We need a fusible switch unit that plugs into the side of our overhead busway and feeds one branch circuit: 30 A, 240 V, 60 Hz, three-phase. Workshops move machines often and want power without an electrician rewiring the ceiling. Plan on 2,000 a year at a works cost under $150. It's for indoor use, IP20, and will be certified to UL 857.

The busway is 152.4 mm high over flanges 3.2 thick. Three bars 6.35 thick sit at 35 pitch about the middle, with the earth bar 60 above it. Their edges lie 22 behind the flange face. Seen from the front, the earth opening is 40 left of the phase openings. Each outlet also has a notch in the lower flange, 22 long and 7 deep, 75 to the left, and a hole for a 10 mm pin, 35 to the right and 62 below the middle. Space under the busway is free. Keep the unit within 500 long, 260 high and 165 out from the flange face, and under 9 kg, because one person lifts it overhead. It takes class H fuses (14.3 x 50.8, 250 V, 30 A) and must stand 10 kA with them. Wires are 14 to 8 AWG, in 1/2, 3/4 or 1 inch conduit.

People switch it from the floor with a hookstick whose hook needs a 15 mm hole. It should take under 100 N, but someone will haul with 130 N when it sticks, and nothing may bend. Contact speed mustn't depend on the hand, and it should last 5,000 operations. While it's on, nobody may open the cover without a tool, or plug the unit in or out. With the cover open, it mustn't switch on. If contacts weld, it mustn't be possible to padlock it "off". Earth makes first and breaks last. Padlocks have 7 mm shackles. The cover should open at least 120 degrees on the busway.

**Design reasoning**

## What the brief comes down to

The electrical load is modest: 30 A needs little copper. The mechanical demands settle the design. The contacts must move at their own speed, and three interlocks must follow the contacts, not just the handle. A 130 N haul on a 124 mm arm puts 16 N m into the mechanism.

## Fitting switch and fuses into the envelope

Poles stand 40 mm apart, so lugs 16 wide have 24 mm of air between them, with moulded barriers as well. A three-pole block is then 123 mm wide.

| Choice | Option | Result |
|---|---|---|
| Fuses | Beside the switch | 2 x 123 plus 39 for the mechanism is 285 high; over the limit |
| | In front of the switch | About 158 out from the busway, so it fits, but it covers the switch's mounting screws |
| | **In line with the switch** | 232 long together, with about 90 left for the load wiring |
| Contact drive | Handle straight onto the blades | Speed depends on the hand |
| | Bought snap switch | The interlocks could sense only its shaft, not its contacts |
| | **Spring-thrown cam** | The cam drives blades and interlocks alike |
| Switch housing | Separate upper and lower halves | Two moulds |
| | **One half, used twice** | One mould; serves the cost aim |

The box is 424 x 204 and the cover 440 x 209. The switch lies 61.5 mm from the back wall to its axis. The mechanism sits under it on the bottom wall, so the handle hangs below, where a hookstick reaches it. At "on", the long arm swings into the free space under the busway, 45 mm below its edge; at "off", the short arm's eye is there.

## A throw that the hand cannot slow

The handle turns 90°, the cam 96° and the blades 33°. A spring on a rod pushes the cam away from dead centre, which lies at 48°. It is specified for 200 N at the ends and 420 N at dead centre.

- **Closing.** The handle is free for 31°, so it can push the cam to 90 - 31 = 59° at most. The cam picks up the blades only at 63°. The hand alone can't close them; the spring must.
- **Opening.** The blades are picked up 15° past dead centre again. If they are welded, the handle itself can force them through 20°. Until the weld breaks, the handle stays short of its padlock position by an estimated 16°, or 10° when forced.
- **Effort.** The highest spring torque is about 289 N x 25.6 mm = 7.4 N m, or 60 N at the long arm's hook eye. Friction should bring that to about 75 N. The short arm, which is pulled to switch on, has its eye 110 mm from the hub and so takes about 85 N; at 42 mm it would take 221 N. It is bent toward the busway, because a straight arm would stand out 203 mm at "on".
- **Reserve.** At pick-up the spring gives 396 N x 12.2 mm = 4.8 N m. Jaw friction takes 12 leaves x 15 N x 0.3 x 41 mm = 2.2 N m.

The cam hits its stops hard, an estimated 5 kN. The two stop rivets and the toggle pivot therefore have 10 mm shoulders, while the lightly loaded pivots have 8 mm. A wave washer holds the handle where it is left.

## Three interlocks on one cam

**Cover shut while on.** An upturned dog on the cam runs into a spring hook on the cover. Welded contacts hold the cam near 33°, and the dog is hooked from about 25°, so the cover stays locked. A screwdriver through a 7 mm hole bends the hook off for service.

**No switching on while open.** A sprung lever drops a tooth into the cam. A catch on the cover lifts it out.

**No plugging while on.** A notched tail passes the notch in the busway's flange when off. Early in the cam's turn a lobe swings it aside, behind the flange. Offered up switched on, the tail stops the unit over 30 mm short. The stabs overlap the bars by at most about 26 mm when seated, so they don't touch.

## The current path and its two breaks

Each pole has a copper blade, 96 long, bridging two bronze jaws. Opening leaves two gaps of about 10.5 mm, and each open blade end lies inside a steel arc chute. The blade is tightest at its 3 mm keying hole: 14 mm² carries 30 A at 2.1 A/mm². Jaws and blades are silvered for the 5,000 operations.

With the switch off, the fuses and blades are dead. Stabs, line leads and line jaws stay live, so a clear shield covers them.

## Holding on to the busway

Two steel guides seat on the flanges, and their horns rest on the upper edge and carry the weight. Four screwed clamps pull the unit tight from outside, with the cover shut. The earth stab is the same part as the phase stabs, bolted 8 mm further out. A guide pin below the middle prevents upside-down fitting.

## Materials and processes at 2,000 a year

| Pieces | Material | Process and what it asks |
|---|---|---|
| Box, ends, cover | DC01, 1.5 and 1.2 | Turret punch, bend, spot weld, powder; corner reliefs, bare earth points |
| Handle, driver, cam | S355, 3 and 2.5 | Laser, bend where needed, zinc |
| Frame, latch, lever, tail, rod, clamps | S235 | Laser, bend where needed, zinc; 0.25 play at pivots |
| Guides, padlock tab | S235, 2.5 | Laser, bend, powder |
| Cover hook | Stainless 301, 1.2 | Laser, flat |
| Switch shells, stab insulator | BMC | Compression moulding; 1° draft |
| Rotor | SMC | Compression moulded round the blades |
| Fuse base | Bakelite | Compression moulding |
| Blades | Copper | Drawn bar, sawn, drilled, silvered |
| Straps, stab conductors | Copper, 2.5 | Stamping, plating |
| Jaws, fuse clips, stab fingers | Phosphor bronze | Multi-slide; bend radius at least twice the thickness |
| Arc chutes | DC01, 1 | Multi-slide, nickel |
| Hub, guide pin | Free-cutting steel | Turning; squares milled on the hub |
| Shoulder rivets of both sizes, drive pin | C10C | Cold heading |
| Lugs | Aluminium 6101 | Sawn extrusion |
| Line shield | Flame-retardant polycarbonate | Cut, bent hot |
| Cover catch, latch plate | DC01, 1.5 and 1 | Laser, bend |
| Hinge leaves | S235, 1.5 | Multi-slide, powder |
| Springs | Spring steel, stainless 304 | Coiled |
| Labels | Polyester film | Die cut |

The cost aim puts most sheet-steel parts on laser or turret punch and press brake, which need no dedicated tools. Press and multi-slide tools go to parts that repeat: six jaws, nine identical straps, four stab conductors.

**Bought:** fuses, screws, nuts, clinch nuts, standoffs, washers, hinge pins, small rivets, weld studs and tie mounts.

## Order of assembly

1. Weld box and cover; powder coat; press in nuts and standoffs; rivet the latch.
2. Cage the main spring on its rod with a 3 mm pin and build the mechanism. Slide it in, enter the hub, screw it down, fit the handle and pull the pin.
3. Fit the stab block, earth stab and guide pin.
4. Close the two shells over the rotor, with the fuse base attached. Lower this unit in so that the crank enters the cam.
5. Fit line leads, earth lug, shield, clamps and fuses.
6. Hang the cover, connect its earth lead, and test interlocks and insulation.

## Check against the brief

| Target | Verdict |
|---|---|
| 500 x 260 x 165 mm | Met: 446 over the hinge, 229 with the handle, 149 to the latch head |
| Under 9 kg | Met: 7.43 kg |
| Busway, fuses, wires, conduit | Met by size: fingers for 6.35 bars, clips for 14.3 x 50.8, lug bores 6.5, three knockout sizes |
| 15 mm hook, 7 mm padlock | Met: 17 mm eyes, 8 mm holes |
| Under 100 N | About 75 N expected at the long arm's eye, and 75 x 124 / 110 = 85 N at the short arm's, if the pull is level and square to the arm. About 32° off that line, the short arm needs 85 / cos 32° = 100 N, so the stick's slant from the floor has to be worked out, and the arm lengthened or the spring eased if it is steeper; to be tested |
| 130 N haul | Not shown: the drive pin must be thickened (see weak spots), and the arms' bending under a slanting pull worked out; then to be tested |
| Speed independent of the hand | Closing: met by the 59° and 63° limits. Opening relies on the spring's throw; to be tested |
| Interlocks and welded contacts | Provided for; to be tested |
| Earth first | Met: leads by 8 mm |
| Cover 120° | Met: about 194°, where it meets the busway |
| Heating at 30 A, 10 kA, 5,000 operations, IP20 | To be tested |
| UL 857 | Missed as drawn: live metal lies too close to earthed steel (see weak spots). The rest is to be tested |
| 2,000 a year, under $150 | Not costed; shared parts, and sheet steel mostly made without dedicated tools, serve it. Parts, tools and labour have to be added up before release |

**Weak spots.**
- Hauling against the end stop puts 130 x 124 / 17 = 950 N on the drive pin, whose staked spigot is only 5 mm thick. The frame stops the pin 4.25 mm from the driver, which bends the spigot at up to 950 x 4.25 / 12.3 = 330 MPa, too much to trust to C10C. It needs a thicker spigot, with shoulder and slots to suit.
- The cam's blow on its stops may loosen rivets over 5,000 operations. Their fatigue under the estimated 5 kN is still to be calculated; if it falls short, the stops need a buffer or spigots thicker than 7 mm.
- Live metal comes within an estimated 5.5 mm of earthed steel in places, too close for certification. The trade asks for 12.7 mm of air at up to 250 V, so every shorter gap needs a fixed insulating barrier, its material and thickness to be settled with the certifier.
- There is no gasket, so the unit suits dry rooms only.

I haven't yet put the barriers into the model that follows: where each one goes and how it is held has still to be worked out. They hold up its release, because without them it could flash over to the earthed steel.

design.py (build123d, millimetres) builds the pieces and their assembly, and ends with product, the parts list, where each made piece names the folder of its shop programs. Its other words: bodies: what moves as one, the first standing still; joins: how the copies of a body hold; joints: a tree, each at 0 in the pose drawn; after: joints that move first; holds_by: the pair that keeps a setting, or hand, or load; stops: copies that meet at the end of a range; loops: pins that close a linkage; followers: pushed along until they touch; springs: their two ends; order: each copy with the way it comes from, and how far; show: about six seconds of the product at work; stands: false if it is held, hung or bolted down; mounted: what a wall, door or bench holds; along: threaded on before the wire is fixed; pushed: stays until it is moved on; bends: pressed aside as the other moves; part_of: the larger machine; limbs: a latch, tab or flap that bends as part of its piece; yearly: how many are made in a year; spec: the ratings, loads, sizes and flows of such a product; turn: leaves its place by turning; aside: pushed off its place meanwhile; tools: tool points with their payload; harnesses: wires and cables with their ends, holds and runs, cut to length. Part 1 of 2:

FILE: design.py
"""Fusible busway plug-in switch: three poles, 30 A, 240 V."""

from math import acos, atan2, cos, degrees, hypot, radians, sin, tan

from build123d import *


# ---- Enclosure. x runs along the busway, y up, z from the inside of the back wall toward the cover.
COVER_L, COVER_W, COVER_T, COVER_R = 440, 209, 1.2, 1
COVER_FLANGE, HINGE_FLANGE = 16, 10.5
BOX_FROM, BOX_TO, BOX_W, FACE = -206.5, 217.5, 204, 120  # FACE: the outside of the cover
SHEET, SHEET_R = 1.5, 1.5  # box, cover catch and line shield
PLATE, PLATE_R = 2.5, 2  # latch, padlock tab, mechanism, guides and copper
RIM, WALL_Y = FACE - COVER_T, BOX_W / 2 - SHEET
END_FLANGE = 15
KNOCKOUT_Z, KNOCKOUT_H = 55, 0.7
SIDE_KNOCKOUTS = {-170: 28.2, -115: 22.2}  # NEMA 3/4 and 1/2 inch conduit
END_KNOCKOUTS = {-35: 34.9, 35: 28.2}  # NEMA 1 and 3/4 inch conduit
DIMPLE_D, DIMPLE_H, DIMPLE_PITCH, DIMPLE_X, DIMPLE_Y = 4, 0.4, 8.5, 120, -88
LABEL_T, LABEL_R = 0.2, 3
NAMEPLATE, NAMEPLATE_AT = (47, 110), (-190.5, -47)
WARNING, WARNING_AT = (74, 32), (-129.5, -86)
M5_HOLE, CLINCH_HOLE, STANDOFF_D, RIVET_HOLE = 5.5, 6.4, 7.1, 3.1

# ---- Hinges
HINGE_W, HINGE_Y, LEAF_T = 21, 61, 1.5
HINGE_PIN, HINGE_PIN_L, KNUCKLE_BORE, KNUCKLE_W, KNUCKLE_GAP, CURL = 3, 20, 3.2, 10, 0.3, 250
HINGE_DEPTH, CURL_END, COVER_SWING = 14, 1.6, 271.3  # the cover folds back onto the end of the box
HINGE_X, HINGE_Z = -COVER_L / 2 - LEAF_T - KNUCKLE_BORE / 2, FACE - HINGE_DEPTH
COVER_STUD, BOX_STUD, STUD_L, STUD_FLANGE, TIE_FROM_STUD = (-188, 85), (-85, 98), 10, 0.8, 35  # for the cover's earth lead

# ---- Shoulder rivets: the pivots, guides and stops of latch and mechanism
PLAY = 0.25
LEVEL = PLATE + PLAY
SHOULDER_D, SHOULDER_L, SPIGOT_D, RIVET_HEAD, SET_HEAD = 8, PLATE + 2 * PLAY, 5, (12, 2), (8, 1.6)
PIVOT_HOLE, SPIGOT_HOLE, EYE_R = SHOULDER_D + PLAY, SPIGOT_D + 0.1, 8
HEAVY_D, HEAVY_SPIGOT, HEAVY_HEAD, HEAVY_SET = 10, 7, (14, 2), (9.5, 1.6)  # the toggle's pivot and its two stops take the blow of each throw
HEAVY_HOLE = HEAVY_SPIGOT + 0.1

# ---- Return springs of latch and interlock, each seated on a tongue at either end
RETURN_OD, RETURN_WIRE, RETURN_L, TONGUE_W, TONGUE_L = 10, 0.9, 22, 5.5, 7

# ---- Latch
SLOT_X, SLOT_W, SLOT_L = 213.4, 4.4, 20
LATCH_HEAD_R, LATCH_RISE, LATCH_HOOK, PADLOCK_D = 9, 12, 3, 8
LATCH_ARM, LATCH_TAIL, LATCH_SLIDE, LATCH_GUIDE, LATCH_PLATE_T = 24, 20, 4.5, 40, 1
LATCH_LUG_W, LATCH_LUG_H, LATCH_SPRING_Z, LATCH_PLAY = 14, 14, 9.5, 0.8
LATCH_LIFT = 1.5  # more than the cover hook lets the cover rise, so that the latch always catches again

# ---- Handle
HUB_X = 55
HANDLE_W, HANDLE_U, HANDLE_DROP, HANDLE_T = 30, 37, 21, 3
HANDLE_R = 3  # the tightest bend that this plate bears
HOOK_EYE, LONG_EYE, SHORT_EYE = 17, (-123, 15), (55, 95)  # the short arm is bent, so that at "on" it stands out no further than the latch
HASP_Y, HASP_FROM, HASP_TO, TAB_Y, TAB_W, TAB_H, PADLOCK_DROP = 21, -17, 13, 27, 15, 16, 10
HUB_ENDS = (HANDLE_T - 0.2, PLATE - 0.2)  # the squares stop short, so that the screws clamp handle and driver
HUB_D, HUB_SQUARE, HUB_GAP = 16, 11, 1  # a wave washer in the gap keeps the handle where it is left

# ---- Mechanism, on the bottom wall about the hub (y toward the busway, z up)
# The handle only pushes the cam to dead centre: the spring then throws it on through CAM_PLAY, away from the hand.
# The cam meets the rotor's crank 15 degrees past dead centre. Welded contacts stop the handle well short of its padlock, and the cover stays hooked.
THROW, CAM_SWING, CAM_PLAY, ROTOR_SWING, ROTOR_OVER = 90, 96, 44, 33, 2
IDLE = 31  # the handle's free travel from off
TRIP = CAM_SWING - CAM_PLAY
DECK, DECK_FROM, DECK_TO, FRAME_END, FRAME_W, SEAT_W = 11, -46, 75, 103, 96, 50
FRAME_SCREWS = [(-88, -32), (-88, 32), (94, 17), (94, 39)]
CAM_R, CAM_NOTCH, LOBE_R, LOBE_RAMP = 32, (-3, 9.5, -40, -16), 38, (84, 102)
STOP_R, STOP_A = 44, 24  # degrees between the toggle and a stop rivet that it lies against
DRIVE_R, DRIVE_A, DRIVE_SLOT, DRIVER_ENDS = 17, 205, 8.8, (12.5, 7)
CRANK_R, CRANK_PIN, CRANK_SLOT = 20, 12, 13.6
TOGGLE_R, SEAT, ROD_W, ROD_SHOULDER, ROD_TIP = 34, 116, 13, 32, 12
MAIN_OD, MAIN_WIRE = 21, 3.2
CAM_Z = DECK + PLAY
ROD_Z = CAM_Z + LEVEL
HUB_L = HUB_GAP + SHEET + ROD_Z

# ---- Cover and busway interlocks, about the hub likewise
LEVER_AT, LEVER_SPRING, LEVER_SWING = (36, -24), (24, 10), 24
LEVER_ARM, FRAME_NOTCH = (42, 2), 48  # where the cover's catch presses the lever
DOG_A, DOG_W, DOG_H = -12, 12, 13  # the cam's upturned dog
HOOK_Z, HOOK_T, HOOK_FROM, HOOK_PLAY, HOOK_FLEX = 21, 1.2, -34, 0.5, 6  # the cover's hook for that dog
SHELF_X, SHELF_Y, HOOK_RIVETS = 45, -36, [(51, -45), (70, -45)]
RELEASE, RELEASE_D = (-31, -37), 7  # a screwdriver through this hole lifts the hook off the dog
TAIL_AT, TAIL_SPRING, TAIL_NOSE, NOSE_R, TAIL_SWING = (32, 39), (28, -4), (-25.7, -3.5), 4, 13.5
TAIL_X, TAIL_W, TAIL_L, TAIL_KNEE, TAIL_RISE = -21, 19, 72, 15, 16
TAIL_NECK, TAIL_NOTCH, TAIL_SLOT = 10, (33, 45), 27

# ---- Switch and fuses
POLES, PITCH, DRAFT, MOULD_WALL = 3, 40, 1, 3
STANDOFF_L, SEAT_WASHER_T, SHELL_H, SHELL_L, PAD_DROP, PAD_X = 22, 1, 40, 128, 20, -24
SHELL_W = POLES * PITCH + MOULD_WALL
BOSS_D, BOSS_X, BOSS_Y = 11, 45, 66
LAP_X, LAP_L, LAP_W, LAP_H, KEY_PLAY = 35, 45, 1.5, 2, 0.2
HUB_Z = STANDOFF_L - SHEET + SEAT_WASHER_T + SHELL_H
ROTOR_D, ROTOR_PLAY, COLLAR_D, CRANK_Y, CRANK_T = 18, 0.6, 26, -69, 12
BLADE_R, BLADE_W, BLADE_KEY, BLADE_BEVEL = 48, 10, 3, (2.3, 0.75)
CONTACT_T, CONTACT_R, CONTACT_BASE = 0.8, 1.6, 7.8  # jaws and fuse clips
JAW_X, JAW_W, JAW_BOLT, JAW_NIP, JAW_MOUTH, JAW_KEY = -41, 12, -53, 0.4, (3, 4), 8
CHUTE_X, CHUTE_L, CHUTE_W, CHUTE_H, CHUTE_T = 37, 26, 12, 26, 1
STRAP_W, STRAP_PITCH, STRAP_ENDS = 12, 26, (18, 8)
FUSE_D, FUSE_L, FUSE_CAP = 14.3, 50.8, 12.7  # UL 248 class H, 250 V 30 A (14 x 51)
CLIP_W, CLIP_SPAN, CLIP_H, CLIP_WRAP, CLIP_NIP = 12, 38, 15.5, 22, 0.5
FUSE_X = HUB_X + JAW_BOLT - STRAP_PITCH - CLIP_SPAN / 2
BASE_H = HUB_Z - PAD_DROP
BASE_FROM, BASE_TO, BARRIER_H, RIB_H, EAR_X, EAR_Y, EAR_T = -70, 32, 24, 7, -40, 70, 5
LUG_W, LUG_L, LUG_H, LUG_TANG, LUG_BODY, LUG_BORE, LUG_BORE_Z = 16, 13, 18, 3.5, 14, 6.5, 7.5  # 14 to 8 AWG
EARTH_LUG, LUG_PEG, STAB_PEG, PEG_PITCH = (-150, 70), 4, 5, 14  # half-sheared pegs keep earth lug and earth stab from turning
SHIELD_X, SHIELD_W, SKIRT_GAP = (76, 208), 131, 5.5
FOOT_X, FOOT_Y, FOOT_L = 119, 74, 22  # the shield's own feet

# ---- Busway side (UL 857, maker's own face): 152.4 over flanges 3.2 thick
# The bars are 6.35 thick: three at 35 pitch about the middle, and an earth bar 60 above it. Their edges lie 22 behind the face
# Each outlet has a hole for the guide pin, and in the lower flange a notch 22 long and 7 deep for the interlock tail
BUSWAY_W, FLANGE_GRIP, STAND_OFF = 152.4, 3, 15
STAB_X, STAB_PITCH, STAB_W, STAB_BOLT, STAB_LEG, STAB_RIVETS = 150, 35, 14, 15, 26, (-13, -21)
FINGER_T, FINGER_R = 1.2, 2.4
NOSE_W, NOSE_H, BLOCK_W, BLOCK_T, BLOCK_BOLT = 24, 24, 34, 4, 64
NOSE_L = POLES * STAB_PITCH + MOULD_WALL
BLOCK_Y = STAB_BOLT / 2
SCREEN_X, SCREEN_H = -29, 28  # the insulator's wall that shuts the room under the switch
GUIDE_X, GUIDE_L, HORN_H = 185, 208, 24
EARTH_STAB = (110, 60 - STAB_BOLT)  # its screw
GUIDE_PIN, GUIDE_PIN_D, GUIDE_PIN_L = (GUIDE_X, -62), 10, 70  # it keeps 18.8 from the nearest bar
CLAMP_Y, CLAMP_SLIDE, CLAMP_W, CLAMP_T, CLAMP_TOE, CLAMP_HEEL = 86, 8, 24, 5, 16, (7, 15)
CLAMP_Z = STAND_OFF + FLANGE_GRIP
CLAMP_SPRING_OD, CLAMP_WIRE, CLAMP_SPRING_L = 10, 1, CLAMP_Z - PLATE

BOTTOM = (Align.CENTER, Align.CENTER, Align.MIN)
TOP = (Align.CENTER, Align.CENTER, Align.MAX)


def polar(r, angle):
    return r * cos(radians(angle)), r * sin(radians(angle))


def both_sides(half):
    """The points of a symmetric section, from those of its right half."""
    return [(-x, y) for x, y in reversed(half)] + half


def span(x0, x1, y0, y1):
    """The corners of a rectangle."""
    return [(x0, y0), (x1, y0), (x1, y1), (x0, y1)]


def folded(points, t, radius):
    """The section of a sheet t thick, from its middle line and its inside radius (or one for each bend)."""
    with BuildSketch() as section:
        with BuildLine():
            FilletPolyline(points, radius=[r + t / 2 for r in radius] if isinstance(radius, list) else radius + t / 2)
        trace(line_width=t)
    return section.sketch


def rounded(points, radius):
    """An outline with round corners."""
    with BuildSketch() as outline:
        Polygon(*points, align=None)
        fillet(outline.vertices(), radius)
    return outline.sketch


def arc_slot(radius, start, sweep, width, pin):
    """A slot about the origin whose ends meet a pin at start and at start + sweep."""
    slack = degrees((width - pin) / 2 / radius)
    with BuildSketch() as slot:
        with BuildLine(mode=Mode.PRIVATE) as path:
            CenterArc((0, 0), radius, start + slack, sweep - 2 * slack)
        SlotArc(path.edge(), width)
    return slot.sketch


POLE_Y = [(i - 1) * PITCH for i in range(POLES)]
CELL_Y = [(i - 1) * STAB_PITCH for i in range(POLES)]
CLAMPS = [(x, side) for side in (1, -1) for x in (-GUIDE_X, GUIDE_X)]
STANDOFFS = [(HUB_X + x, y) for x in (-BOSS_X, BOSS_X) for y in (-BOSS_Y, BOSS_Y)]
SHIELD_FEET = [(FOOT_X, -FOOT_Y), (FOOT_X, FOOT_Y)]
CLINCH_NUTS = [(STAB_X, BLOCK_Y - BLOCK_BOLT), (STAB_X, BLOCK_Y + BLOCK_BOLT), (FUSE_X + EAR_X, -EAR_Y), (FUSE_X + EAR_X, EAR_Y), EARTH_LUG, *SHIELD_FEET]
CLAMP_NUTS = [(x, side * CLAMP_Y) for x, side in CLAMPS]
LUG_SECTION = [(-LUG_L / 2, 0), (LUG_BODY + LUG_L / 2, 0), (LUG_BODY + LUG_L / 2, LUG_H), (LUG_BODY - LUG_L / 2, LUG_H), (LUG_BODY - LUG_L / 2, LUG_TANG), (-LUG_L / 2, LUG_TANG)]
BLADE_SECTION = both_sides([(BLADE_W / 2 - BLADE_BEVEL[0], 0), (BLADE_W / 2, BLADE_BEVEL[1]), (BLADE_W / 2, PLATE - BLADE_BEVEL[1]), (BLADE_W / 2 - BLADE_BEVEL[0], PLATE)])
LATCH_RIVETS = [(-LATCH_GUIDE / 2, 0), (LATCH_GUIDE / 2, 0)]
TOGGLE_A = 180 + CAM_SWING / 2
TOGGLE, DRIVE = polar(TOGGLE_R, TOGGLE_A), polar(DRIVE_R, DRIVE_A)
STOPS = [polar(STOP_R, TOGGLE_A + STOP_A), polar(STOP_R, TOGGLE_A - CAM_SWING - STOP_A)]
ROD_REACH = hypot(SEAT + TOGGLE[0], TOGGLE[1])
ROD_TILT = degrees(atan2(-TOGGLE[1], SEAT + TOGGLE[0]))
MAIN_L = ROD_REACH - ROD_SHOULDER - PLATE / 2 / cos(radians(ROD_TILT)) - MAIN_OD / 2 * tan(radians(ROD_TILT))


# ---- Enclosure
def knockout(d):
    """A slug that is sheared half way into a sheet on z = 0: its pit and its peg."""
    # The tool cuts a conduit knockout through but for one tab, which isn't drawn
    return Cylinder(d / 2, KNOCKOUT_H, align=BOTTOM, mode=Mode.PRIVATE), Pos(Z=SHEET) * Cylinder(d / 2, KNOCKOUT_H, align=BOTTOM, mode=Mode.PRIVATE)


def make_box():
    side = WALL_Y + SHEET / 2
    bottom_wall = Plane((HUB_X, -WALL_Y, HUB_Z), x_dir=(1, 0, 0), z_dir=(0, 1, 0))
    with BuildPart() as box:
        with BuildSketch(Plane.YZ.offset(BOX_FROM)):
            add(folded(both_sides([(side, -SHEET / 2), (side, RIM)]), SHEET, SHEET_R))
        extrude(amount=BOX_TO - BOX_FROM)
        with BuildSketch():
            with Locations((STAB_X, BLOCK_Y)):
                RectangleRounded(NOSE_W + 0.6, NOSE_L + 0.6, 1)
            with Locations((HUB_X + TAIL_AT[0] + TAIL_X - 1 + TAIL_SLOT / 2, CAM_Z + TAIL_RISE + PLATE / 2 - WALL_Y)):
                Rectangle(TAIL_SLOT, PLATE + 1.5)
            for places, d in ((STANDOFFS, STANDOFF_D), (CLINCH_NUTS + CLAMP_NUTS, CLINCH_HOLE), ([EARTH_STAB, GUIDE_PIN], M5_HOLE)):
                with Locations(*places):
                    Circle(d / 2)
        extrude(amount=-SHEET, mode=Mode.SUBTRACT)
        with BuildSketch(bottom_wall):
            Circle((HUB_D + PLAY) / 2)
            with Locations(*FRAME_SCREWS):
                Circle(M5_HOLE / 2)
            with Locations(RELEASE):
                Circle(RELEASE_D / 2)
        extrude(amount=-SHEET, mode=Mode.SUBTRACT)
        lug = Location((EARTH_LUG[0] - LUG_BODY / 2, EARTH_LUG[1], -SHEET), (0, 0, 90))
        stab = Location((EARTH_STAB[0], EARTH_STAB[1] + 3, 0), (180, 0, 0))
        for place, d, width in ((lug, LUG_PEG, LUG_W), (stab, STAB_PEG, STAB_W)):
            pit, peg = knockout(d)
            with Locations(place), GridLocations(width + KEY_PLAY + d, PEG_PITCH, 2, 2):
                add(peg)
                add(pit, mode=Mode.SUBTRACT)
        for x, d in SIDE_KNOCKOUTS.items():
            pit, peg = knockout(d)
            with Locations(*[Location((x, s * BOX_W / 2, KNOCKOUT_Z), (s * 90, 0, 0)) for s in (1, -1)]):
                add(peg)
                add(pit, mode=Mode.SUBTRACT)
    return box.part


def end_wall():
    """A plate with three flanges, its outside on z = 0 and its back flange along y = 0."""
    corner = SHEET + SHEET_R
    with BuildPart() as wall:
        with BuildSketch(Plane.XZ.offset(-corner)):
            add(folded(both_sides([(WALL_Y - SHEET / 2, SHEET / 2), (WALL_Y - SHEET / 2, END_FLANGE)]), SHEET, SHEET_R))
        extrude(amount=corner - RIM)
        with BuildSketch(Plane.YZ):
            add(folded([(SHEET / 2, END_FLANGE), (SHEET / 2, SHEET / 2), (RIM, SHEET / 2)], SHEET, SHEET_R))
        extrude(amount=WALL_Y - corner, both=True)
    return wall.part


def make_hinge_end():
    with BuildPart() as wall:
        add(end_wall())
        for x, d in END_KNOCKOUTS.items():
            pit, peg = knockout(d)
            with Locations((x, KNOCKOUT_Z)):
                add(peg)
                add(pit, mode=Mode.SUBTRACT)
    return wall.part


def make_latch_end():
    with BuildPart() as wall:
        add(end_wall())
        with Locations((0, FACE - LATCH_ARM, SHEET)), Locations(*LATCH_RIVETS):
            Hole(SPIGOT_HOLE / 2)
    return wall.part


def make_cover():
    corner = COVER_T + COVER_R
    with BuildPart() as cover:
        for plane, across, along, first in ((Plane.XZ, COVER_L, COVER_W, HINGE_FLANGE), (Plane.YZ, COVER_W, COVER_L, COVER_FLANGE)):
            edge = (across - COVER_T) / 2
            with BuildSketch(plane):
                add(folded([(-edge, -first), (-edge, -COVER_T / 2), (edge, -COVER_T / 2), (edge, -COVER_FLANGE)], COVER_T, COVER_R))
            extrude(amount=along / 2 - corner, both=True)
        with Locations((SLOT_X, 0)):
            Box(SLOT_W, SLOT_L, COVER_T, align=TOP, mode=Mode.SUBTRACT)
        with Locations((DIMPLE_X, DIMPLE_Y)), GridLocations(DIMPLE_PITCH, 0, 2, 1):  # they locate the catch for welding
            Cylinder(DIMPLE_D / 2, COVER_T + DIMPLE_H, align=TOP)
            Cylinder(DIMPLE_D / 2, DIMPLE_H, align=TOP, mode=Mode.SUBTRACT)
    return cover.part


def label(size):
    with BuildPart() as film:
        with BuildSketch():
            RectangleRounded(*size, LABEL_R)
        extrude(amount=LABEL_T)
    return film.part


def make_nameplate():
    return label(NAMEPLATE)


def make_warning_label():
    return label(WARNING)


def make_cover_leaf():
    r = (KNUCKLE_BORE + LEAF_T) / 2
    shoulder = HINGE_DEPTH - HINGE_FLANGE
    with BuildPart() as leaf:
        with BuildSketch(Plane.XZ):
            with BuildLine():
                Line((r, HINGE_DEPTH - COVER_T - COVER_R), (r, 0))
                curl = CenterArc((0, 0), r, 0, -CURL)
                PolarLine(curl @ 1, CURL_END, direction=curl % 1)
            trace(line_width=LEAF_T)
        extrude(amount=HINGE_W / 2, both=True)
        with Locations(*[(0, s * (KNUCKLE_W + HINGE_W) / 2, shoulder) for s in (1, -1)]):
            Box(10, HINGE_W, 10, align=TOP, mode=Mode.SUBTRACT)
    return leaf.part


def make_box_leaf():
    r = (HINGE_PIN - 0.02 + LEAF_T) / 2  # it grips the spring pin
    wall = BOX_FROM - LEAF_T / 2 - HINGE_X
    with BuildPart() as leaf:
        with BuildSketch(Plane.XZ):
            with BuildLine():
                FilletPolyline((wall, r - 16), (wall, r), (0, r), radius=1.5 * LEAF_T)
                curl = CenterArc((0, 0), r, 90, CURL)
                PolarLine(curl @ 1, CURL_END, direction=curl % 1)
            trace(line_width=LEAF_T)
        extrude(amount=HINGE_W / 2, both=True)
        Box(8, KNUCKLE_W + 2 * KNUCKLE_GAP, 8, mode=Mode.SUBTRACT)
    return leaf.part


def make_latch():
    """It slides on two rivets; the hook points to +x, and the head takes a padlock."""
    neck, tip, hook = SLOT_L / 2 - LATCH_PLAY, SLOT_L / 2 + LATCH_HOOK, LATCH_ARM + LATCH_LIFT
    back, crown, seat = tip - 2 * LATCH_HEAD_R, LATCH_ARM + LATCH_RISE - LATCH_HEAD_R, RETURN_L / 2
    with BuildPart() as latch:
        with BuildSketch(Plane.YZ):
            add(folded([(50, PLATE / 2), (-LATCH_TAIL, PLATE / 2), (-LATCH_TAIL, LATCH_LUG_H)], PLATE, PLATE_R))
        extrude(amount=40, both=True)
        with BuildSketch():
            with BuildLine():
                Polyline((back, crown), (back, 0), (neck, 0), (neck, hook), (tip, hook), (tip, crown))
                CenterArc((tip - LATCH_HEAD_R, crown), LATCH_HEAD_R, 0, 180)
            make_face()
            Polygon(*span(seat, seat + LATCH_LUG_W, -30, 0), align=None)
            with Locations((tip - LATCH_HEAD_R, hook + PADLOCK_D / 2)):
                Circle(PADLOCK_D / 2, mode=Mode.SUBTRACT)
            with Locations((LATCH_SLIDE / 2, 0)):
                RectangleRounded(LATCH_GUIDE + LATCH_SLIDE + 18, 18, 4)
                with Locations(*LATCH_RIVETS):
                    SlotOverall(SHOULDER_D + LATCH_SLIDE + 0.1, PIVOT_HOLE, mode=Mode.SUBTRACT)
        extrude(amount=LATCH_LUG_H, mode=Mode.INTERSECT)
        with Locations((seat - TONGUE_L / 2, -LATCH_TAIL, LATCH_SPRING_Z)):
            Box(TONGUE_L, PLATE, TONGUE_W)
    return latch.part


def make_latch_plate():
    t, seat, end = LATCH_PLATE_T, -RETURN_L / 2, LATCH_GUIDE / 2 + 12
    with BuildPart() as plate:
        with BuildSketch(Plane.YZ):
            add(folded([(10, t / 2), (-LATCH_TAIL, t / 2), (-LATCH_TAIL, t + LATCH_LUG_H)], t, t))
        extrude(amount=end, both=True)
        with BuildSketch():
            add(rounded([(-end, -30), (seat, -30), (seat, -10), (end, -10), (end, 10), (-end, 10)], 2))
            with Locations(*LATCH_RIVETS):
                Circle(SPIGOT_HOLE / 2, mode=Mode.SUBTRACT)
        extrude(amount=t + LATCH_LUG_H, mode=Mode.INTERSECT)
        with Locations((seat + TONGUE_L / 2, -LATCH_TAIL, t + PLAY + LATCH_SPRING_Z)):
            Box(TONGUE_L, t, TONGUE_W)
    return plate.part


def make_shoulder_rivet(tail=SET_HEAD, shoulder=SHOULDER_L, d=SHOULDER_D, spigot=SPIGOT_D, head=RIVET_HEAD):
    """Its shoulder stands on z = 0; the tail is upset under the plate that carries it."""
    with BuildPart() as rivet:
        Cylinder(d / 2, shoulder, align=BOTTOM)
        Cylinder(spigot / 2, PLATE, align=TOP)
        with Locations((0, 0, shoulder)):
            Cylinder(head[0] / 2, head[1], align=BOTTOM)
        fillet(rivet.edges().sort_by(Axis.Z)[-1], 0.5)
        with Locations((0, 0, -PLATE)):
            Cylinder(tail[0] / 2, tail[1], align=TOP)
    return rivet.part


def make_heavy_rivet():
    return make_shoulder_rivet(HEAVY_SET, SHOULDER_L, HEAVY_D, HEAVY_SPIGOT, HEAVY_HEAD)


def make_drive_pin():
    """It is staked in the driver, and runs in slots of the cam and the frame."""
    return make_shoulder_rivet(shoulder=SHOULDER_L + LEVEL)


def tube(outside, bore, length):
    with BuildPart() as ring:
        with BuildSketch():
            Circle(outside / 2)
            Circle(bore / 2, mode=Mode.SUBTRACT)
        extrude(amount=length)
    return ring.part


def make_return_spring():
    return tube(RETURN_OD, RETURN_OD - 2 * RETURN_WIRE, RETURN_L)


# ---- Handle and mechanism
def make_handle(drilled=True):
    t = HANDLE_T
    leg, arm = (HANDLE_U - t) / 2, t / 2 - HANDLE_DROP
    root, neck = HANDLE_U / 2 + HANDLE_R + 1, HANDLE_U / 2 - t - HANDLE_R - 1.5
    hasp_bottom = HUB_GAP - TAB_H
    with BuildPart() as handle:
        with BuildSketch(Plane.XZ):
            add(folded(both_sides([(leg, -t / 2), (leg, arm), (150, arm)]), t, HANDLE_R))
        extrude(amount=120, both=True)
        with BuildSketch():
            half, (x, y) = HANDLE_W / 2, SHORT_EYE
            Polygon((-root, -half), (x + half, -half), (x + half, y), (x - half, y), (x - half, half), (-root, half), align=None)
            fillet([vertices().sort_by_distance(corner)[0] for corner in ((x + half, -half), (x - half, half))], 10)
            add(arm_outline(-root, LONG_EYE))
            with Locations(SHORT_EYE):
                Circle(half)
                Circle(HOOK_EYE / 2, mode=Mode.SUBTRACT)
        extrude(amount=-HANDLE_DROP, mode=Mode.INTERSECT)
        with BuildSketch(Plane.YZ):  # the hasp that a padlock ties to the tab
            add(folded([(0, -t / 2), (t / 2 - HASP_Y, -t / 2), (t / 2 - HASP_Y, hasp_bottom)], t, HANDLE_R))
        extrude(amount=neck, both=True)
        with BuildSketch(Plane.XZ.offset(HASP_Y)):
            Polygon(*span(HASP_FROM, HASP_TO, hasp_bottom, -t - HANDLE_R - 0.5), align=None)
        extrude(amount=-t)
        Box(HUB_SQUARE + 0.1, HUB_SQUARE + 0.1, t, align=TOP, mode=Mode.SUBTRACT)
        if drilled:
            with BuildSketch(Plane.XZ.offset(HASP_Y)), Locations((0, HUB_GAP - PADLOCK_DROP)):
                Circle(PADLOCK_D / 2)
            extrude(amount=-t - 1, mode=Mode.SUBTRACT)
    return handle.part


def arm_outline(root, eye):
    """An arm of the handle, from its root at x = root to its hook eye."""
    half, side = HANDLE_W / 2, 1 if root > 0 else -1
    corners = [(root, side * half), (root, -side * half)]
    tangents = []
    for (x, y), turn in zip(corners, (-1, 1)):
        reach = hypot(x - eye[0], y - eye[1])
        dx, dy = polar(half, degrees(atan2(y - eye[1], x - eye[0]) + turn * atan2((reach**2 - half**2) ** 0.5, half)))
        tangents.append((eye[0] + dx, eye[1] + dy))
    with BuildSketch() as arm:
        Polygon(*corners, tangents[1], eye, tangents[0], align=None)
        with Locations(eye):
            Circle(half)
            Circle(HOOK_EYE / 2, mode=Mode.SUBTRACT)
    return arm.sketch


def make_padlock_tab():
    with BuildPart() as tab:
        with BuildSketch(Plane.YZ):
            add(folded([(-15, -PLATE / 2), (-PLATE / 2, -PLATE / 2), (-PLATE / 2, -TAB_H)], PLATE, PLATE_R))
        extrude(amount=TAB_W / 2, both=True)
        with BuildSketch(Plane.XZ), Locations((0, -PADLOCK_DROP)):
            Circle(PADLOCK_D / 2)
        extrude(amount=PLATE, mode=Mode.SUBTRACT)
    return tab.part


def make_hub():
    with BuildPart() as hub:
        Cylinder(HUB_D / 2, HUB_L, align=BOTTOM)
        with Locations((0, 0, -HUB_ENDS[0])):
            Box(HUB_SQUARE, HUB_SQUARE, HUB_L + sum(HUB_ENDS), align=BOTTOM)
        Hole(6 / 2)  # M6
    return hub.part


def make_driver():
    hub, eye = DRIVER_ENDS
    tangent = degrees(acos((hub - eye) / DRIVE_R))
    with BuildPart() as driver:
        with BuildSketch():
            Circle(hub)
            half = [polar(hub, tangent), Vector(polar(eye, tangent)) + (DRIVE_R, 0)]
            Polygon(*[(x, -y) for x, y, *_ in half], *reversed(half), align=None, rotation=DRIVE_A)
            with Locations(DRIVE):
                Circle(eye)
                Circle(SPIGOT_HOLE / 2, mode=Mode.SUBTRACT)
            Rectangle(HUB_SQUARE + 0.1, HUB_SQUARE + 0.1, mode=Mode.SUBTRACT)
        extrude(amount=PLATE)
    return driver.part


def make_frame():
    """The ends of its slots stop handle and rotor; the third slot only clears the toggle rivet's tail."""
    foot, deck = PLATE / 2, DECK - PLATE / 2
    rise, edge, seat = deck - foot, FRAME_W / 2, SEAT_W / 2
    lever_x, lever_y = LEVER_AT[0] + LEVER_SPRING[0], LEVER_AT[1] + LEVER_SPRING[1] + RETURN_L
    tail_x, tail_y = TAIL_AT[0] + TAIL_SPRING[0], TAIL_AT[1] + TAIL_SPRING[1] - RETURN_L
    with BuildPart() as frame:
        with BuildSketch(Plane.XZ):
            add(folded([(-SEAT, ROD_Z + 14), (-SEAT, foot), (DECK_FROM - rise, foot), (DECK_FROM, deck), (DECK_TO, deck), (DECK_TO + rise, foot), (FRAME_END, foot)], PLATE, PLATE_R))
        extrude(amount=edge, both=True)
        with BuildSketch():
            end = [(30 - SEAT, edge), (10 - SEAT, seat), (-10 - SEAT, seat)]
            add(rounded([*end, *[(x, -y) for x, y in reversed(end)], (FRAME_NOTCH, -edge), (FRAME_NOTCH, lever_y), (FRAME_END, lever_y), (FRAME_END, edge)], 3))
            with Locations((tail_x, tail_y + RETURN_L / 2)):
                RectangleRounded(RETURN_OD + 5, RETURN_L, 1, mode=Mode.SUBTRACT)
            with Locations((lever_x, lever_y - TONGUE_L / 2), (tail_x, tail_y + TONGUE_L / 2)):
                Rectangle(TONGUE_W, TONGUE_L)
            for places, d in (([(0, 0)], HUB_D + PLAY), (STOPS, HEAVY_HOLE), ([LEVER_AT, TAIL_AT], SPIGOT_HOLE), (FRAME_SCREWS, M5_HOLE), ([RELEASE], RELEASE_D)):
                with Locations(*places):
                    Circle(d / 2, mode=Mode.SUBTRACT)
            add(arc_slot(CRANK_R, -ROTOR_OVER, ROTOR_SWING + 2 * ROTOR_OVER, CRANK_SLOT, CRANK_PIN), mode=Mode.SUBTRACT)
            add(arc_slot(DRIVE_R, DRIVE_A - THROW, THROW, DRIVE_SLOT, SHOULDER_D), mode=Mode.SUBTRACT)
            add(arc_slot(TOGGLE_R, TOGGLE_A - CAM_SWING, CAM_SWING, HEAVY_SET[0] + 2, HEAVY_SET[0] + 2), mode=Mode.SUBTRACT)
        extrude(amount=40, mode=Mode.INTERSECT)
        with Locations((-SEAT, 0, ROD_Z + PLATE / 2)):
            Box(PLATE, ROD_W + 1.6, PLATE + 1, mode=Mode.SUBTRACT)
    return frame.part


def make_cam():
    """It turns freely on the hub. Its arm lies against the stop rivets, its lobe swings the interlock tail, its notch takes the interlock lever."""
    flank = STOP_A - degrees(HEAVY_D / 2 / STOP_R)
    start, crest = LOBE_RAMP
    with BuildPart() as cam:
        with BuildSketch():
            with BuildLine():
                lobe = CenterArc((0, 0), LOBE_R, crest, TOGGLE_A - crest)
                Polyline(lobe @ 1, (0, 0), polar(CAM_R, start), lobe @ 0)
            make_face()
            Circle(CAM_R)
            add(rounded([(0, 0), polar(STOP_R + 5, TOGGLE_A - flank), polar(STOP_R + 5, TOGGLE_A + flank)], 1.5))
            fillet([vertices().sort_by_distance(root)[0] for root in (polar(LOBE_R, TOGGLE_A - flank), polar(CAM_R, TOGGLE_A + flank))], 4)
            add(rounded(span(*CAM_NOTCH), 5), mode=Mode.SUBTRACT)
            add(arc_slot(CRANK_R, ROTOR_SWING, CAM_SWING - ROTOR_SWING, CRANK_SLOT, CRANK_PIN), mode=Mode.SUBTRACT)
            add(arc_slot(DRIVE_R, DRIVE_A - IDLE, CAM_PLAY, DRIVE_SLOT, SHOULDER_D), mode=Mode.SUBTRACT)
            Circle((HUB_D + PLAY) / 2, mode=Mode.SUBTRACT)
            with Locations(TOGGLE):
                Circle(HEAVY_HOLE / 2, mode=Mode.SUBTRACT)
            with Locations(Rot(Z=DOG_A) * Pos(X=CAM_R)):
                RectangleRounded(14, DOG_W + 2 * PLATE, 1, mode=Mode.SUBTRACT)
        extrude(amount=PLATE)
        with BuildSketch(Plane.XZ.rotated((0, 0, DOG_A))):
            add(folded([(CAM_R - 10, PLATE / 2), (CAM_R - PLATE / 2, PLATE / 2), (CAM_R - PLATE / 2, DOG_H)], PLATE, PLATE_R))
        extrude(amount=DOG_W / 2, both=True)
    return cam.part


def make_spring_rod():
    tip, wide = ROD_REACH + ROD_TIP, MAIN_OD / 2
    with BuildPart() as rod:
        with BuildSketch():
            half = [(0, EYE_R), (ROD_SHOULDER, wide), (ROD_SHOULDER, ROD_W / 2), (tip - 4, ROD_W / 2), (tip, ROD_W / 2 - 2)]
            Polygon(*[(x, -y) for x, y in half], *reversed(half), align=None)
            Circle(EYE_R)
            Circle((HEAVY_D + PLAY) / 2, mode=Mode.SUBTRACT)
            with Locations((ROD_SHOULDER + MAIN_L, 0)):  # a 3 mm pin here cages the spring until the hub is in
                Circle(RIVET_HOLE / 2, mode=Mode.SUBTRACT)
        extrude(amount=PLATE)
    return rod.part


def make_interlock_tail():
    """Switched off, its head passes the notch in the busway's flange. The cam swings it aside before dead centre:
    it then hooks behind the flange, or, if the plug is offered up switched on, meets it before any stab touches."""
    low, high = PLATE / 2, TAIL_RISE + PLATE / 2
    (seat_x, seat_y), (nose_x, nose_y), (notch, barb) = TAIL_SPRING, TAIL_NOSE, TAIL_NOTCH
    neck, edge = TAIL_X + TAIL_NECK, TAIL_X + TAIL_W
    undercut = (TAIL_W - TAIL_NECK) * tan(radians(TAIL_SWING))  # swung aside, the barb lies flat behind the flange
    head = [(edge, notch), (neck, notch), (neck, barb - undercut), (edge, barb), (edge, TAIL_L), (TAIL_X, TAIL_L)]
    arms = [(TAIL_X, 6), (nose_x - NOSE_R, 6), (nose_x - NOSE_R, nose_y), (nose_x, nose_y), (-18, -1), (0, seat_y), (seat_x + 7, seat_y), (seat_x + 7, 4), (edge, EYE_R)]
    with BuildPart() as tail:
        with BuildSketch(Plane.YZ):
            add(folded([(-20, low), (TAIL_KNEE, low), (TAIL_KNEE, high), (TAIL_L, high)], PLATE, PLATE_R))
        extrude(amount=40, both=True)
        with BuildSketch():
            Polygon(*head, *arms, align=None)
            with Locations(TAIL_NOSE):
                Circle(NOSE_R)
            with Locations((seat_x, seat_y - TONGUE_L / 2)):
                Rectangle(TONGUE_W, TONGUE_L)
            Circle(EYE_R)
            fillet(vertices().filter_by_position(Axis.Y, notch - 1, TAIL_L + 1), 1.2)
            Circle(PIVOT_HOLE / 2, mode=Mode.SUBTRACT)
        extrude(amount=TAIL_RISE + PLATE, mode=Mode.INTERSECT)
    return tail.part


def make_main_spring():
    return tube(MAIN_OD, MAIN_OD - 2 * MAIN_WIRE, MAIN_L)


def make_interlock_lever():
    """While the cover is open, its tooth stands in the cam's notch."""
    (seat_x, seat_y), (arm_x, arm_y) = LEVER_SPRING, LEVER_ARM
    tooth = [(-22.5, -17.5), (-26.8, -9.5), (-33.3, -9.5), (-31, -20), (-24, -26)]
    arm = [(6, -9), (14, arm_y), (arm_x + 7, arm_y), (arm_x + 7, seat_y), (-3, seat_y), (-7, 3), (-8, -6)]
    with BuildPart() as lever:
        with BuildSketch():
            add(rounded(tooth + arm, 1.2))
            with Locations((seat_x, seat_y + TONGUE_L / 2)):
                Rectangle(TONGUE_W, TONGUE_L)
            Circle(PIVOT_HOLE / 2, mode=Mode.SUBTRACT)
        extrude(amount=PLATE)
    return lever.part


def make_cover_catch():
    """Drawn about the hub. Its leg presses the interlock lever, and its shelf carries the hook."""
    t, foot, shelf = SHEET, HUB_Z - RIM + SHEET / 2, HOOK_Z - SHEET / 2
    leg, corner = LEVER_AT[0] + LEVER_ARM[0], SHEET / 2 + SHEET_R
    with BuildPart() as catch:
        with BuildSketch(Plane.YZ.offset(SHELF_X)):
            add(folded([(foot, 3), (foot, shelf), (SHELF_Y, shelf)], t, SHEET_R))
        extrude(amount=leg - corner - SHELF_X)
        with Locations(*[(x, y, HOOK_Z) for x, y in HOOK_RIVETS]):
            Hole(RIVET_HOLE / 2)
        with BuildSketch(Plane.XY.offset(3)):
            add(folded([(leg - 10, foot), (leg, foot), (leg, LEVER_AT[1] + LEVER_ARM[1])], t, SHEET_R))
        extrude(amount=shelf - corner - 3)
        with BuildSketch(Plane.XZ.offset(-foot)), Locations((DIMPLE_X - HUB_X, DIMPLE_Y + WALL_Y)), GridLocations(DIMPLE_PITCH, 0, 2, 1):
            Circle(DIMPLE_D / 2 + 0.1)
        extrude(amount=t, both=True, mode=Mode.SUBTRACT)
    return catch.part


def make_cover_hook():
    """A leaf spring, drawn about the hub. Its nose lies behind the cam's dog unless the switch is off; its tip leads the dog in."""
    back, end, root = HUB_Z - RIM + SHEET, RELEASE[0] - RELEASE_D, HOOK_RIVETS[1][0] + 6
    inner, outer = CAM_R - PLATE - HOOK_PLAY, CAM_R + 3
    nose = [polar(inner + 1, HOOK_FROM - 16), polar(inner - 4, HOOK_FROM), polar(inner - 9, HOOK_FROM), polar(inner - 11, -90), polar(inner - 9, -140)]
    with BuildPart() as hook:
        with BuildSketch():
            add(rounded([(end, back), (root, back), (root, SHELF_Y), (nose[0][0], SHELF_Y), *nose, (end, -24)], 1.5))
            add(arc_slot((inner + outer) / 2, DOG_A - CAM_SWING - 14, CAM_SWING, outer - inner, outer - inner), mode=Mode.SUBTRACT)
            with Locations(*HOOK_RIVETS):
                Circle(RIVET_HOLE / 2, mode=Mode.SUBTRACT)
        extrude(amount=HOOK_T)
    return hook.part


# ---- Switch
def plinth(x0, x1, height):
    """A drafted block on z = 0, three poles wide."""
    with BuildPart() as block:
        with BuildSketch(Plane.XY.offset(height)):
            add(rounded(span(x0, x1, -SHELL_W / 2, SHELL_W / 2), 2))
        extrude(amount=-height, taper=-DRAFT)
    return block.part


def make_switch_shell():
    """Half of the switch housing, under the rotor's axis (y). Each pole has a pad for a jaw and a trough for a chute."""
    end, bay, floor = SHELL_L / 2, (PITCH - KEY_PLAY) / 2 - LAP_W, MOULD_WALL - SHELL_H
    poles = [(0, y) for y in POLE_Y]
    bosses = [(x - HUB_X, y) for x, y in STANDOFFS]
    with BuildPart() as shell:
        add(Pos(Z=-SHELL_H) * plinth(-end, end, SHELL_H))
        with BuildSketch(), Locations(*bosses):
            RectangleRounded(BOSS_D, BOSS_D, 3)
        extrude(amount=-SHELL_H, taper=-DRAFT)
        for x0, x1, depth in ((PAD_X, end - MOULD_WALL, -floor), (-end - 10, 0, PAD_DROP)):
            with BuildSketch(), Locations(*poles):
                add(rounded(span(x0, x1, -bay, bay), 2.5))
            extrude(amount=-depth, taper=DRAFT, mode=Mode.SUBTRACT)
        with BuildSketch(Plane.XY.offset(-SHELL_H)), Locations(*poles):
            add(rounded(span(MOULD_WALL - end, PAD_X - MOULD_WALL, -bay, bay), 2.5))
        extrude(amount=SHELL_H - PAD_DROP - MOULD_WALL, taper=DRAFT, mode=Mode.SUBTRACT)
        ribs = (  # they keep strap, jaw and chute in line: middle, length, what lies between them, foot, height
            (JAW_X - 4, 20, STRAP_W, -PAD_DROP, 2), (JAW_X + (JAW_W + JAW_KEY) / 2 + 1, JAW_KEY - 1, JAW_KEY, -PAD_DROP, PLATE + 2), (CHUTE_X, 20, CHUTE_W, floor, 2))
        for x, length, width, z, height in ribs:
            with BuildSketch(Plane.XY.offset(z)), Locations(*[(x, y) for y in POLE_Y]), GridLocations(0, width + KEY_PLAY + MOULD_WALL, 1, 2):
                Rectangle(length, MOULD_WALL)
            extrude(amount=height, taper=DRAFT)
        with Locations(*[(0, side * (y + bay + LAP_W / 2)) for y in (0, PITCH) for side in (1, -1)]):  # each wall laps the other shell's
            with Locations((LAP_X, 0)):
                Box(LAP_L, LAP_W, LAP_H, align=BOTTOM)
            with Locations((-LAP_X, 0)):
                Box(LAP_L + KEY_PLAY, LAP_W + KEY_PLAY, LAP_H + KEY_PLAY, align=TOP, mode=Mode.SUBTRACT)
        with Locations(*poles):
            with Locations((JAW_BOLT, 0)):
                Hole(M5_HOLE / 2)
            with Locations((CHUTE_X, 0)):
                Hole(RIVET_HOLE / 2)
        with BuildSketch(Plane.XY.offset(-SHELL_H)), Locations(*bosses):
            Circle(M5_HOLE / 2)
        extrude(amount=SHELL_H, taper=-DRAFT / 2, mode=Mode.SUBTRACT)
        Cylinder((ROTOR_D + ROTOR_PLAY) / 2, SHELL_W + 10, rotation=(90, 0, 0), mode=Mode.SUBTRACT)
        Cylinder(ROTOR_D / 2 + ROTOR_PLAY, 2 * PITCH, rotation=(90, 0, 0), mode=Mode.SUBTRACT)
    return shell.part


def make_blade():
    """A length of drawn bar, whose edges are bevelled on both sides to lead it into the jaws."""
    with BuildPart() as blade:
        with BuildSketch(Plane.YZ):
            Polygon(*BLADE_SECTION, align=None)
        extrude(amount=BLADE_R, both=True)
        Hole(BLADE_KEY / 2)  # the rotor's resin keys through it
    return blade.part


BLADES = [Location((0, y + PLATE / 2, 0), (90, 0, 0)) for y in POLE_Y]


def rotor_body():
    """A shaft along y with a collar round each blade, a thrust collar outside each end wall, and the crank."""
    r, thrust = ROTOR_D / 2, SHELL_W / 2 + ROTOR_PLAY
    boss, pin_end = ROD_Z + LEVEL - WALL_Y, DECK - PLATE - WALL_Y
    outline = [(0, CRANK_Y - CRANK_T / 2), (r + 2, CRANK_Y - CRANK_T / 2 + 0.3), (r + 2, -thrust - 0.1), (r, -thrust)]
    for y in POLE_Y:
        outline += [(r, y - 5), (COLLAR_D / 2, y - 4), (COLLAR_D / 2, y + 4), (r, y + 5)]
    with BuildPart() as rotor:
        with BuildSketch():
            Polygon(*outline, (r, thrust), (r + 2, thrust + 0.1), (r + 2, thrust + 4), (0, thrust + 4.5), align=None)
        revolve(axis=Axis.Y)
        with BuildSketch(), Locations((CRANK_R, 0)):
            Polygon((0, pin_end - 0.5), (CRANK_PIN / 2, pin_end), (CRANK_PIN / 2, boss), (r - 1, boss + 1), (r - 1, CRANK_Y), (0, CRANK_Y), align=None)
        revolve(axis=Axis((CRANK_R, 0, 0), (0, 1, 0)))
        with BuildSketch():
            add(rounded(span(0, CRANK_R + r + 1, CRANK_Y - CRANK_T / 2 + 0.5, CRANK_Y + CRANK_T / 2), 2))
        extrude(amount=r, both=True, taper=2 * DRAFT)
    return rotor.part


def make_rotor():
    with BuildPart() as rotor:
        add(rotor_body())
        with Locations(*BLADES):
            add(make_blade(), mode=Mode.SUBTRACT)
    return rotor.part


def make_jaw():
    """Its bolt hole is the origin, and its tongue lies between two ribs of the shell. The blade spreads each leaf by 1, with 15 N."""
    t, throat, middle = CONTACT_T, PAD_DROP - PLATE, JAW_X - JAW_BOLT
    with BuildPart() as jaw:
        with BuildSketch(Plane.YZ.offset(middle)):
            add(folded(both_sides([(CONTACT_BASE, t / 2), (JAW_NIP, throat), (JAW_MOUTH[0], throat + JAW_MOUTH[1])]), t, CONTACT_R))
        extrude(amount=JAW_W / 2, both=True)
        base = jaw.faces().sort_by(Axis.Z)[0].bounding_box().size.Y
        with BuildSketch():
            Polygon(*span(-6, middle, -base / 2, base / 2), align=None)
            Polygon(*span(middle, middle + JAW_W / 2 + JAW_KEY, -JAW_KEY / 2, JAW_KEY / 2), align=None)
            Circle(M5_HOLE / 2, mode=Mode.SUBTRACT)
        extrude(amount=t)
    return jaw.part


def make_arc_chute():
    t = CHUTE_T
    with BuildPart() as chute:
        with BuildSketch(Plane.YZ):
            add(folded(both_sides([((CHUTE_W - t) / 2, t / 2), ((CHUTE_W - t) / 2, CHUTE_H)]), t, t))
        extrude(amount=CHUTE_L / 2, both=True)
        Hole(RIVET_HOLE / 2)
        with BuildSketch(Plane.XZ), Locations((0, CHUTE_H - 9)), GridLocations(7, 7, 3, 2):
            Circle(1.5)
        extrude(amount=CHUTE_W, both=True, mode=Mode.SUBTRACT)
    return chute.part


def make_strap():
    with BuildPart() as strap:
        with BuildSketch():
            add(rounded(span(-STRAP_PITCH - STRAP_ENDS[1], STRAP_ENDS[0], -STRAP_W / 2, STRAP_W / 2), 2))
            Circle(M5_HOLE / 2, mode=Mode.SUBTRACT)
            with Locations((-STRAP_PITCH, 0)):  # on the line side it takes a clinch nut
                Circle(CLINCH_HOLE / 2, mode=Mode.SUBTRACT)
        extrude(amount=PLATE)
    return strap.part


def make_fuse_base():
    bay = (PITCH - MOULD_WALL) / 2
    poles = [(0, y) for y in POLE_Y]
    with BuildPart() as base:
        add(plinth(BASE_FROM, BASE_TO, BASE_H + BARRIER_H))
        with BuildSketch(), Locations((EAR_X, 0)):
            RectangleRounded(20, 2 * EAR_Y + 14, 6)
        extrude(amount=EAR_T, taper=DRAFT)
        with BuildSketch(Plane.XY.offset(BASE_H + BARRIER_H)), Locations(*poles):
            Polygon(*span(BASE_FROM - 5, BASE_TO + 5, -bay, bay), align=None)
        extrude(amount=-BARRIER_H, taper=DRAFT, mode=Mode.SUBTRACT)
        with BuildSketch(Plane.XY.offset(BASE_H)), Locations(*poles), GridLocations(0, LUG_W + KEY_PLAY + MOULD_WALL, 1, 2):  # these ribs keep lugs and clips from turning
            add(rounded(span(BASE_FROM, BASE_TO, -MOULD_WALL / 2, MOULD_WALL / 2), 1))
        extrude(amount=RIB_H, taper=DRAFT)
        with BuildSketch(), Locations(*poles):
            add(rounded(span(BASE_FROM + 2, BASE_TO - 2, -bay, bay), 2.5))
        extrude(amount=BASE_H - MOULD_WALL, taper=DRAFT, mode=Mode.SUBTRACT)
        with Locations(*[(x, y) for x in (CLIP_SPAN / 2, -CLIP_SPAN / 2, -CLIP_SPAN / 2 - STRAP_PITCH) for y in POLE_Y], (EAR_X, -EAR_Y), (EAR_X, EAR_Y)):
            Hole(M5_HOLE / 2)
    return base.part


def make_fuse_clip():
    """It closes a little tighter than the fuse's cap; the tab at +x is the end stop."""
    t, r = CONTACT_T, FUSE_D / 2 - CLIP_NIP
    belly = (r + t / 2) / cos(radians(CLIP_WRAP))
    dx, dz = polar(4.2, 90 - CLIP_WRAP)
    stop = (FUSE_L - CLIP_SPAN) / 2 + 1.1 + t / 2
    with BuildPart() as clip:
        with BuildSketch(Plane.YZ):
            half = [(CONTACT_BASE, t / 2), (belly - dx, CLIP_H - dz), (belly, CLIP_H), (belly - dx, CLIP_H + dz), (belly, CLIP_H + dz + 4)]
            radii = [CONTACT_R, CONTACT_R, r, CONTACT_R]
            add(folded(both_sides(half), t, radii[::-1] + radii))
        extrude(amount=CLIP_W / 2 - 1, both=True)
        with BuildSketch(Plane.XZ):
            add(folded([(0, t / 2), (stop, t / 2), (stop, CLIP_H - 2)], t, 3 * t))
        extrude(amount=4, both=True)
        Hole(M5_HOLE / 2)
    return clip.part


def make_lug():
    with BuildPart() as lug:
        with BuildSketch(Plane.XZ):
            Polygon(*LUG_SECTION, align=None)
        extrude(amount=LUG_W / 2, both=True)
        Hole(M5_HOLE / 2)
        with Locations((LUG_BODY, 0, LUG_BORE_Z)):
            Cylinder(LUG_BORE / 2, LUG_L, rotation=(0, 90, 0), mode=Mode.SUBTRACT)
            Cylinder(6 / 2, LUG_H, align=BOTTOM, mode=Mode.SUBTRACT)  # M6
    return lug.part


def make_line_shield():
    """A hood over the unfused side. Its skirts lie close to the switch and to the ends of the insulator's screen."""
    side, (start, end), depth = (SHIELD_W - SHEET) / 2, SHIELD_X, HUB_Z + SHELL_H
    skirt, tongue = FOOT_X - FOOT_L / 2, BOSS_Y - BOSS_D / 2 - 1
    with BuildPart() as shield:
        with BuildSketch(Plane.YZ.offset(skirt)):
            add(folded(both_sides([(side, SHEET / 2), (side, SHEET / 2 - depth), (FOOT_Y + 7, SHEET / 2 - depth)]), SHEET, SHEET_R))
        extrude(amount=end - skirt)
        with BuildSketch(Plane.XY.offset(-depth)):
            Polygon(*span(skirt + FOOT_L, end, -SHIELD_W, SHIELD_W), align=None)
        extrude(amount=SKIRT_GAP, mode=Mode.SUBTRACT)
        with BuildSketch(Plane.XY.offset(-depth)), Locations(*SHIELD_FEET):
            Circle(M5_HOLE / 2)
        extrude(amount=SHEET, mode=Mode.SUBTRACT)
        with BuildSketch():
            add(rounded(span(start, end, -tongue, tongue), 3))
        extrude(amount=SHEET)
    return shield.part

# ---- Busway side
def make_stab_insulator():
    cells = [(0, y) for y in CELL_Y]
    edge, end, screen = BLOCK_W / 2, BLOCK_BOLT + 7, SHIELD_W - 2 * SHEET - 1
    with BuildPart() as block:
        with BuildSketch():
            add(rounded([(SCREEN_X, -end), (edge, -end), (edge, end), (-edge, end), (-edge, screen - end), (SCREEN_X, screen - end)], 2))
        extrude(amount=BLOCK_T, taper=DRAFT)
        with BuildSketch(Plane.XY.offset(BLOCK_T)), Locations((SCREEN_X + 2, -BLOCK_Y)):
            RectangleRounded(MOULD_WALL, screen - 2, 1)
        extrude(amount=SCREEN_H, taper=DRAFT)
        with BuildSketch(Plane.XY.offset(BLOCK_T)), GridLocations(0, STAB_PITCH, 1, POLES + 1):
            RectangleRounded(BLOCK_W - 2, MOULD_WALL, 1)
        extrude(amount=20, taper=DRAFT)
        with BuildSketch():
            RectangleRounded(NOSE_W, NOSE_L, 3)
        extrude(amount=-NOSE_H, taper=DRAFT)
        with BuildSketch(), Locations(*cells):
            RectangleRounded(NOSE_W - 2 * MOULD_WALL, STAB_PITCH - MOULD_WALL, 1.5)
        extrude(amount=-NOSE_H, taper=-DRAFT, mode=Mode.SUBTRACT)
        with BuildSketch(), Locations(*cells), Locations((0, -STAB_BOLT / 2)):
            Rectangle(STAB_W + 0.4, STAB_W + 0.4)
        extrude(amount=BLOCK_T, taper=-DRAFT, mode=Mode.SUBTRACT)
        with BuildSketch(), Locations(*[(0, y + STAB_BOLT / 2) for y in CELL_Y], (0, -BLOCK_BOLT), (0, BLOCK_BOLT)):
            Circle(M5_HOLE / 2)
        extrude(amount=BLOCK_T, taper=-DRAFT, mode=Mode.SUBTRACT)
    return block.part


def make_stab_conductor():
    with BuildPart() as conductor:
        with BuildSketch(Plane.YZ):
            add(folded([(STAB_BOLT + 7, PLATE / 2), (0, PLATE / 2), (0, -STAB_LEG)], PLATE, PLATE_R))
        extrude(amount=STAB_W / 2, both=True)
        with Locations((0, STAB_BOLT)):
            Hole(M5_HOLE / 2)
        with Locations(*[Location((0, 0, z), (90, 0, 0)) for z in STAB_RIVETS]):
            Hole(RIVET_HOLE / 2)
    return conductor.part


def make_stab_finger():
    """It is drawn relaxed: the bar spreads it by 1, with 17 N."""
    root = (PLATE + FINGER_T) / 2
    with BuildPart() as finger:
        with BuildSketch(Plane.YZ):
            add(folded([(root, -8), (root, -STAB_LEG - 2), (5.2, -37), (2.6, -55), (6, -60)], FINGER_T, FINGER_R))
        extrude(amount=STAB_W / 2, both=True)
        with Locations(*[Location((0, 0, z), (90, 0, 0)) for z in STAB_RIVETS]):
            Hole(RIVET_HOLE / 2)
    return finger.part


PIN_NOSE, PIN_TIP, PIN_TAP, PIN_DRILL = 8, 4, 13, 16


def make_guide_pin():
    r = GUIDE_PIN_D / 2
    with BuildPart() as pin:
        with BuildSketch(Plane.XZ):
            bore = [(0, PIN_DRILL + 1.3), (2.1, PIN_DRILL), (2.1, PIN_TAP), (2.5, PIN_TAP), (2.5, 0)]  # M5
            Polygon(*bore, (r, 0), (r, GUIDE_PIN_L - PIN_NOSE), (PIN_TIP / 2, GUIDE_PIN_L), (0, GUIDE_PIN_L), align=None)
        revolve(axis=Axis.Z)
    return pin.part


def make_guide():
    """A channel whose web lies on z = 0. The busway sits on its flanges between the horns, and the clamps' heels on the ledges outside them."""
    t, seat, ledge = PLATE, BUSWAY_W / 2 + 0.5, CLAMP_Y + CLAMP_HEEL[0] - 1
    side = (CLAMP_W + 1 + t) / 2
    with BuildPart() as guide:
        with BuildSketch(Plane.XZ):
            add(folded(both_sides([(side, t / 2), (side, HORN_H)]), t, PLATE_R))
        extrude(amount=GUIDE_L / 2, both=True)
        with BuildSketch(Plane.YZ):
            half = [(seat, STAND_OFF), (seat, HORN_H - 4), (seat + 4, HORN_H), (ledge, HORN_H), (ledge, CLAMP_Z), (GUIDE_L / 2, CLAMP_Z), (GUIDE_L / 2, 0)]
            Polygon(*both_sides(half), align=None)
        extrude(amount=CLAMP_W, both=True, mode=Mode.INTERSECT)
        with Locations((0, CLAMP_Y), (0, -CLAMP_Y), (0, -GUIDE_PIN[1])):
            Hole(M5_HOLE / 2)
    return guide.part
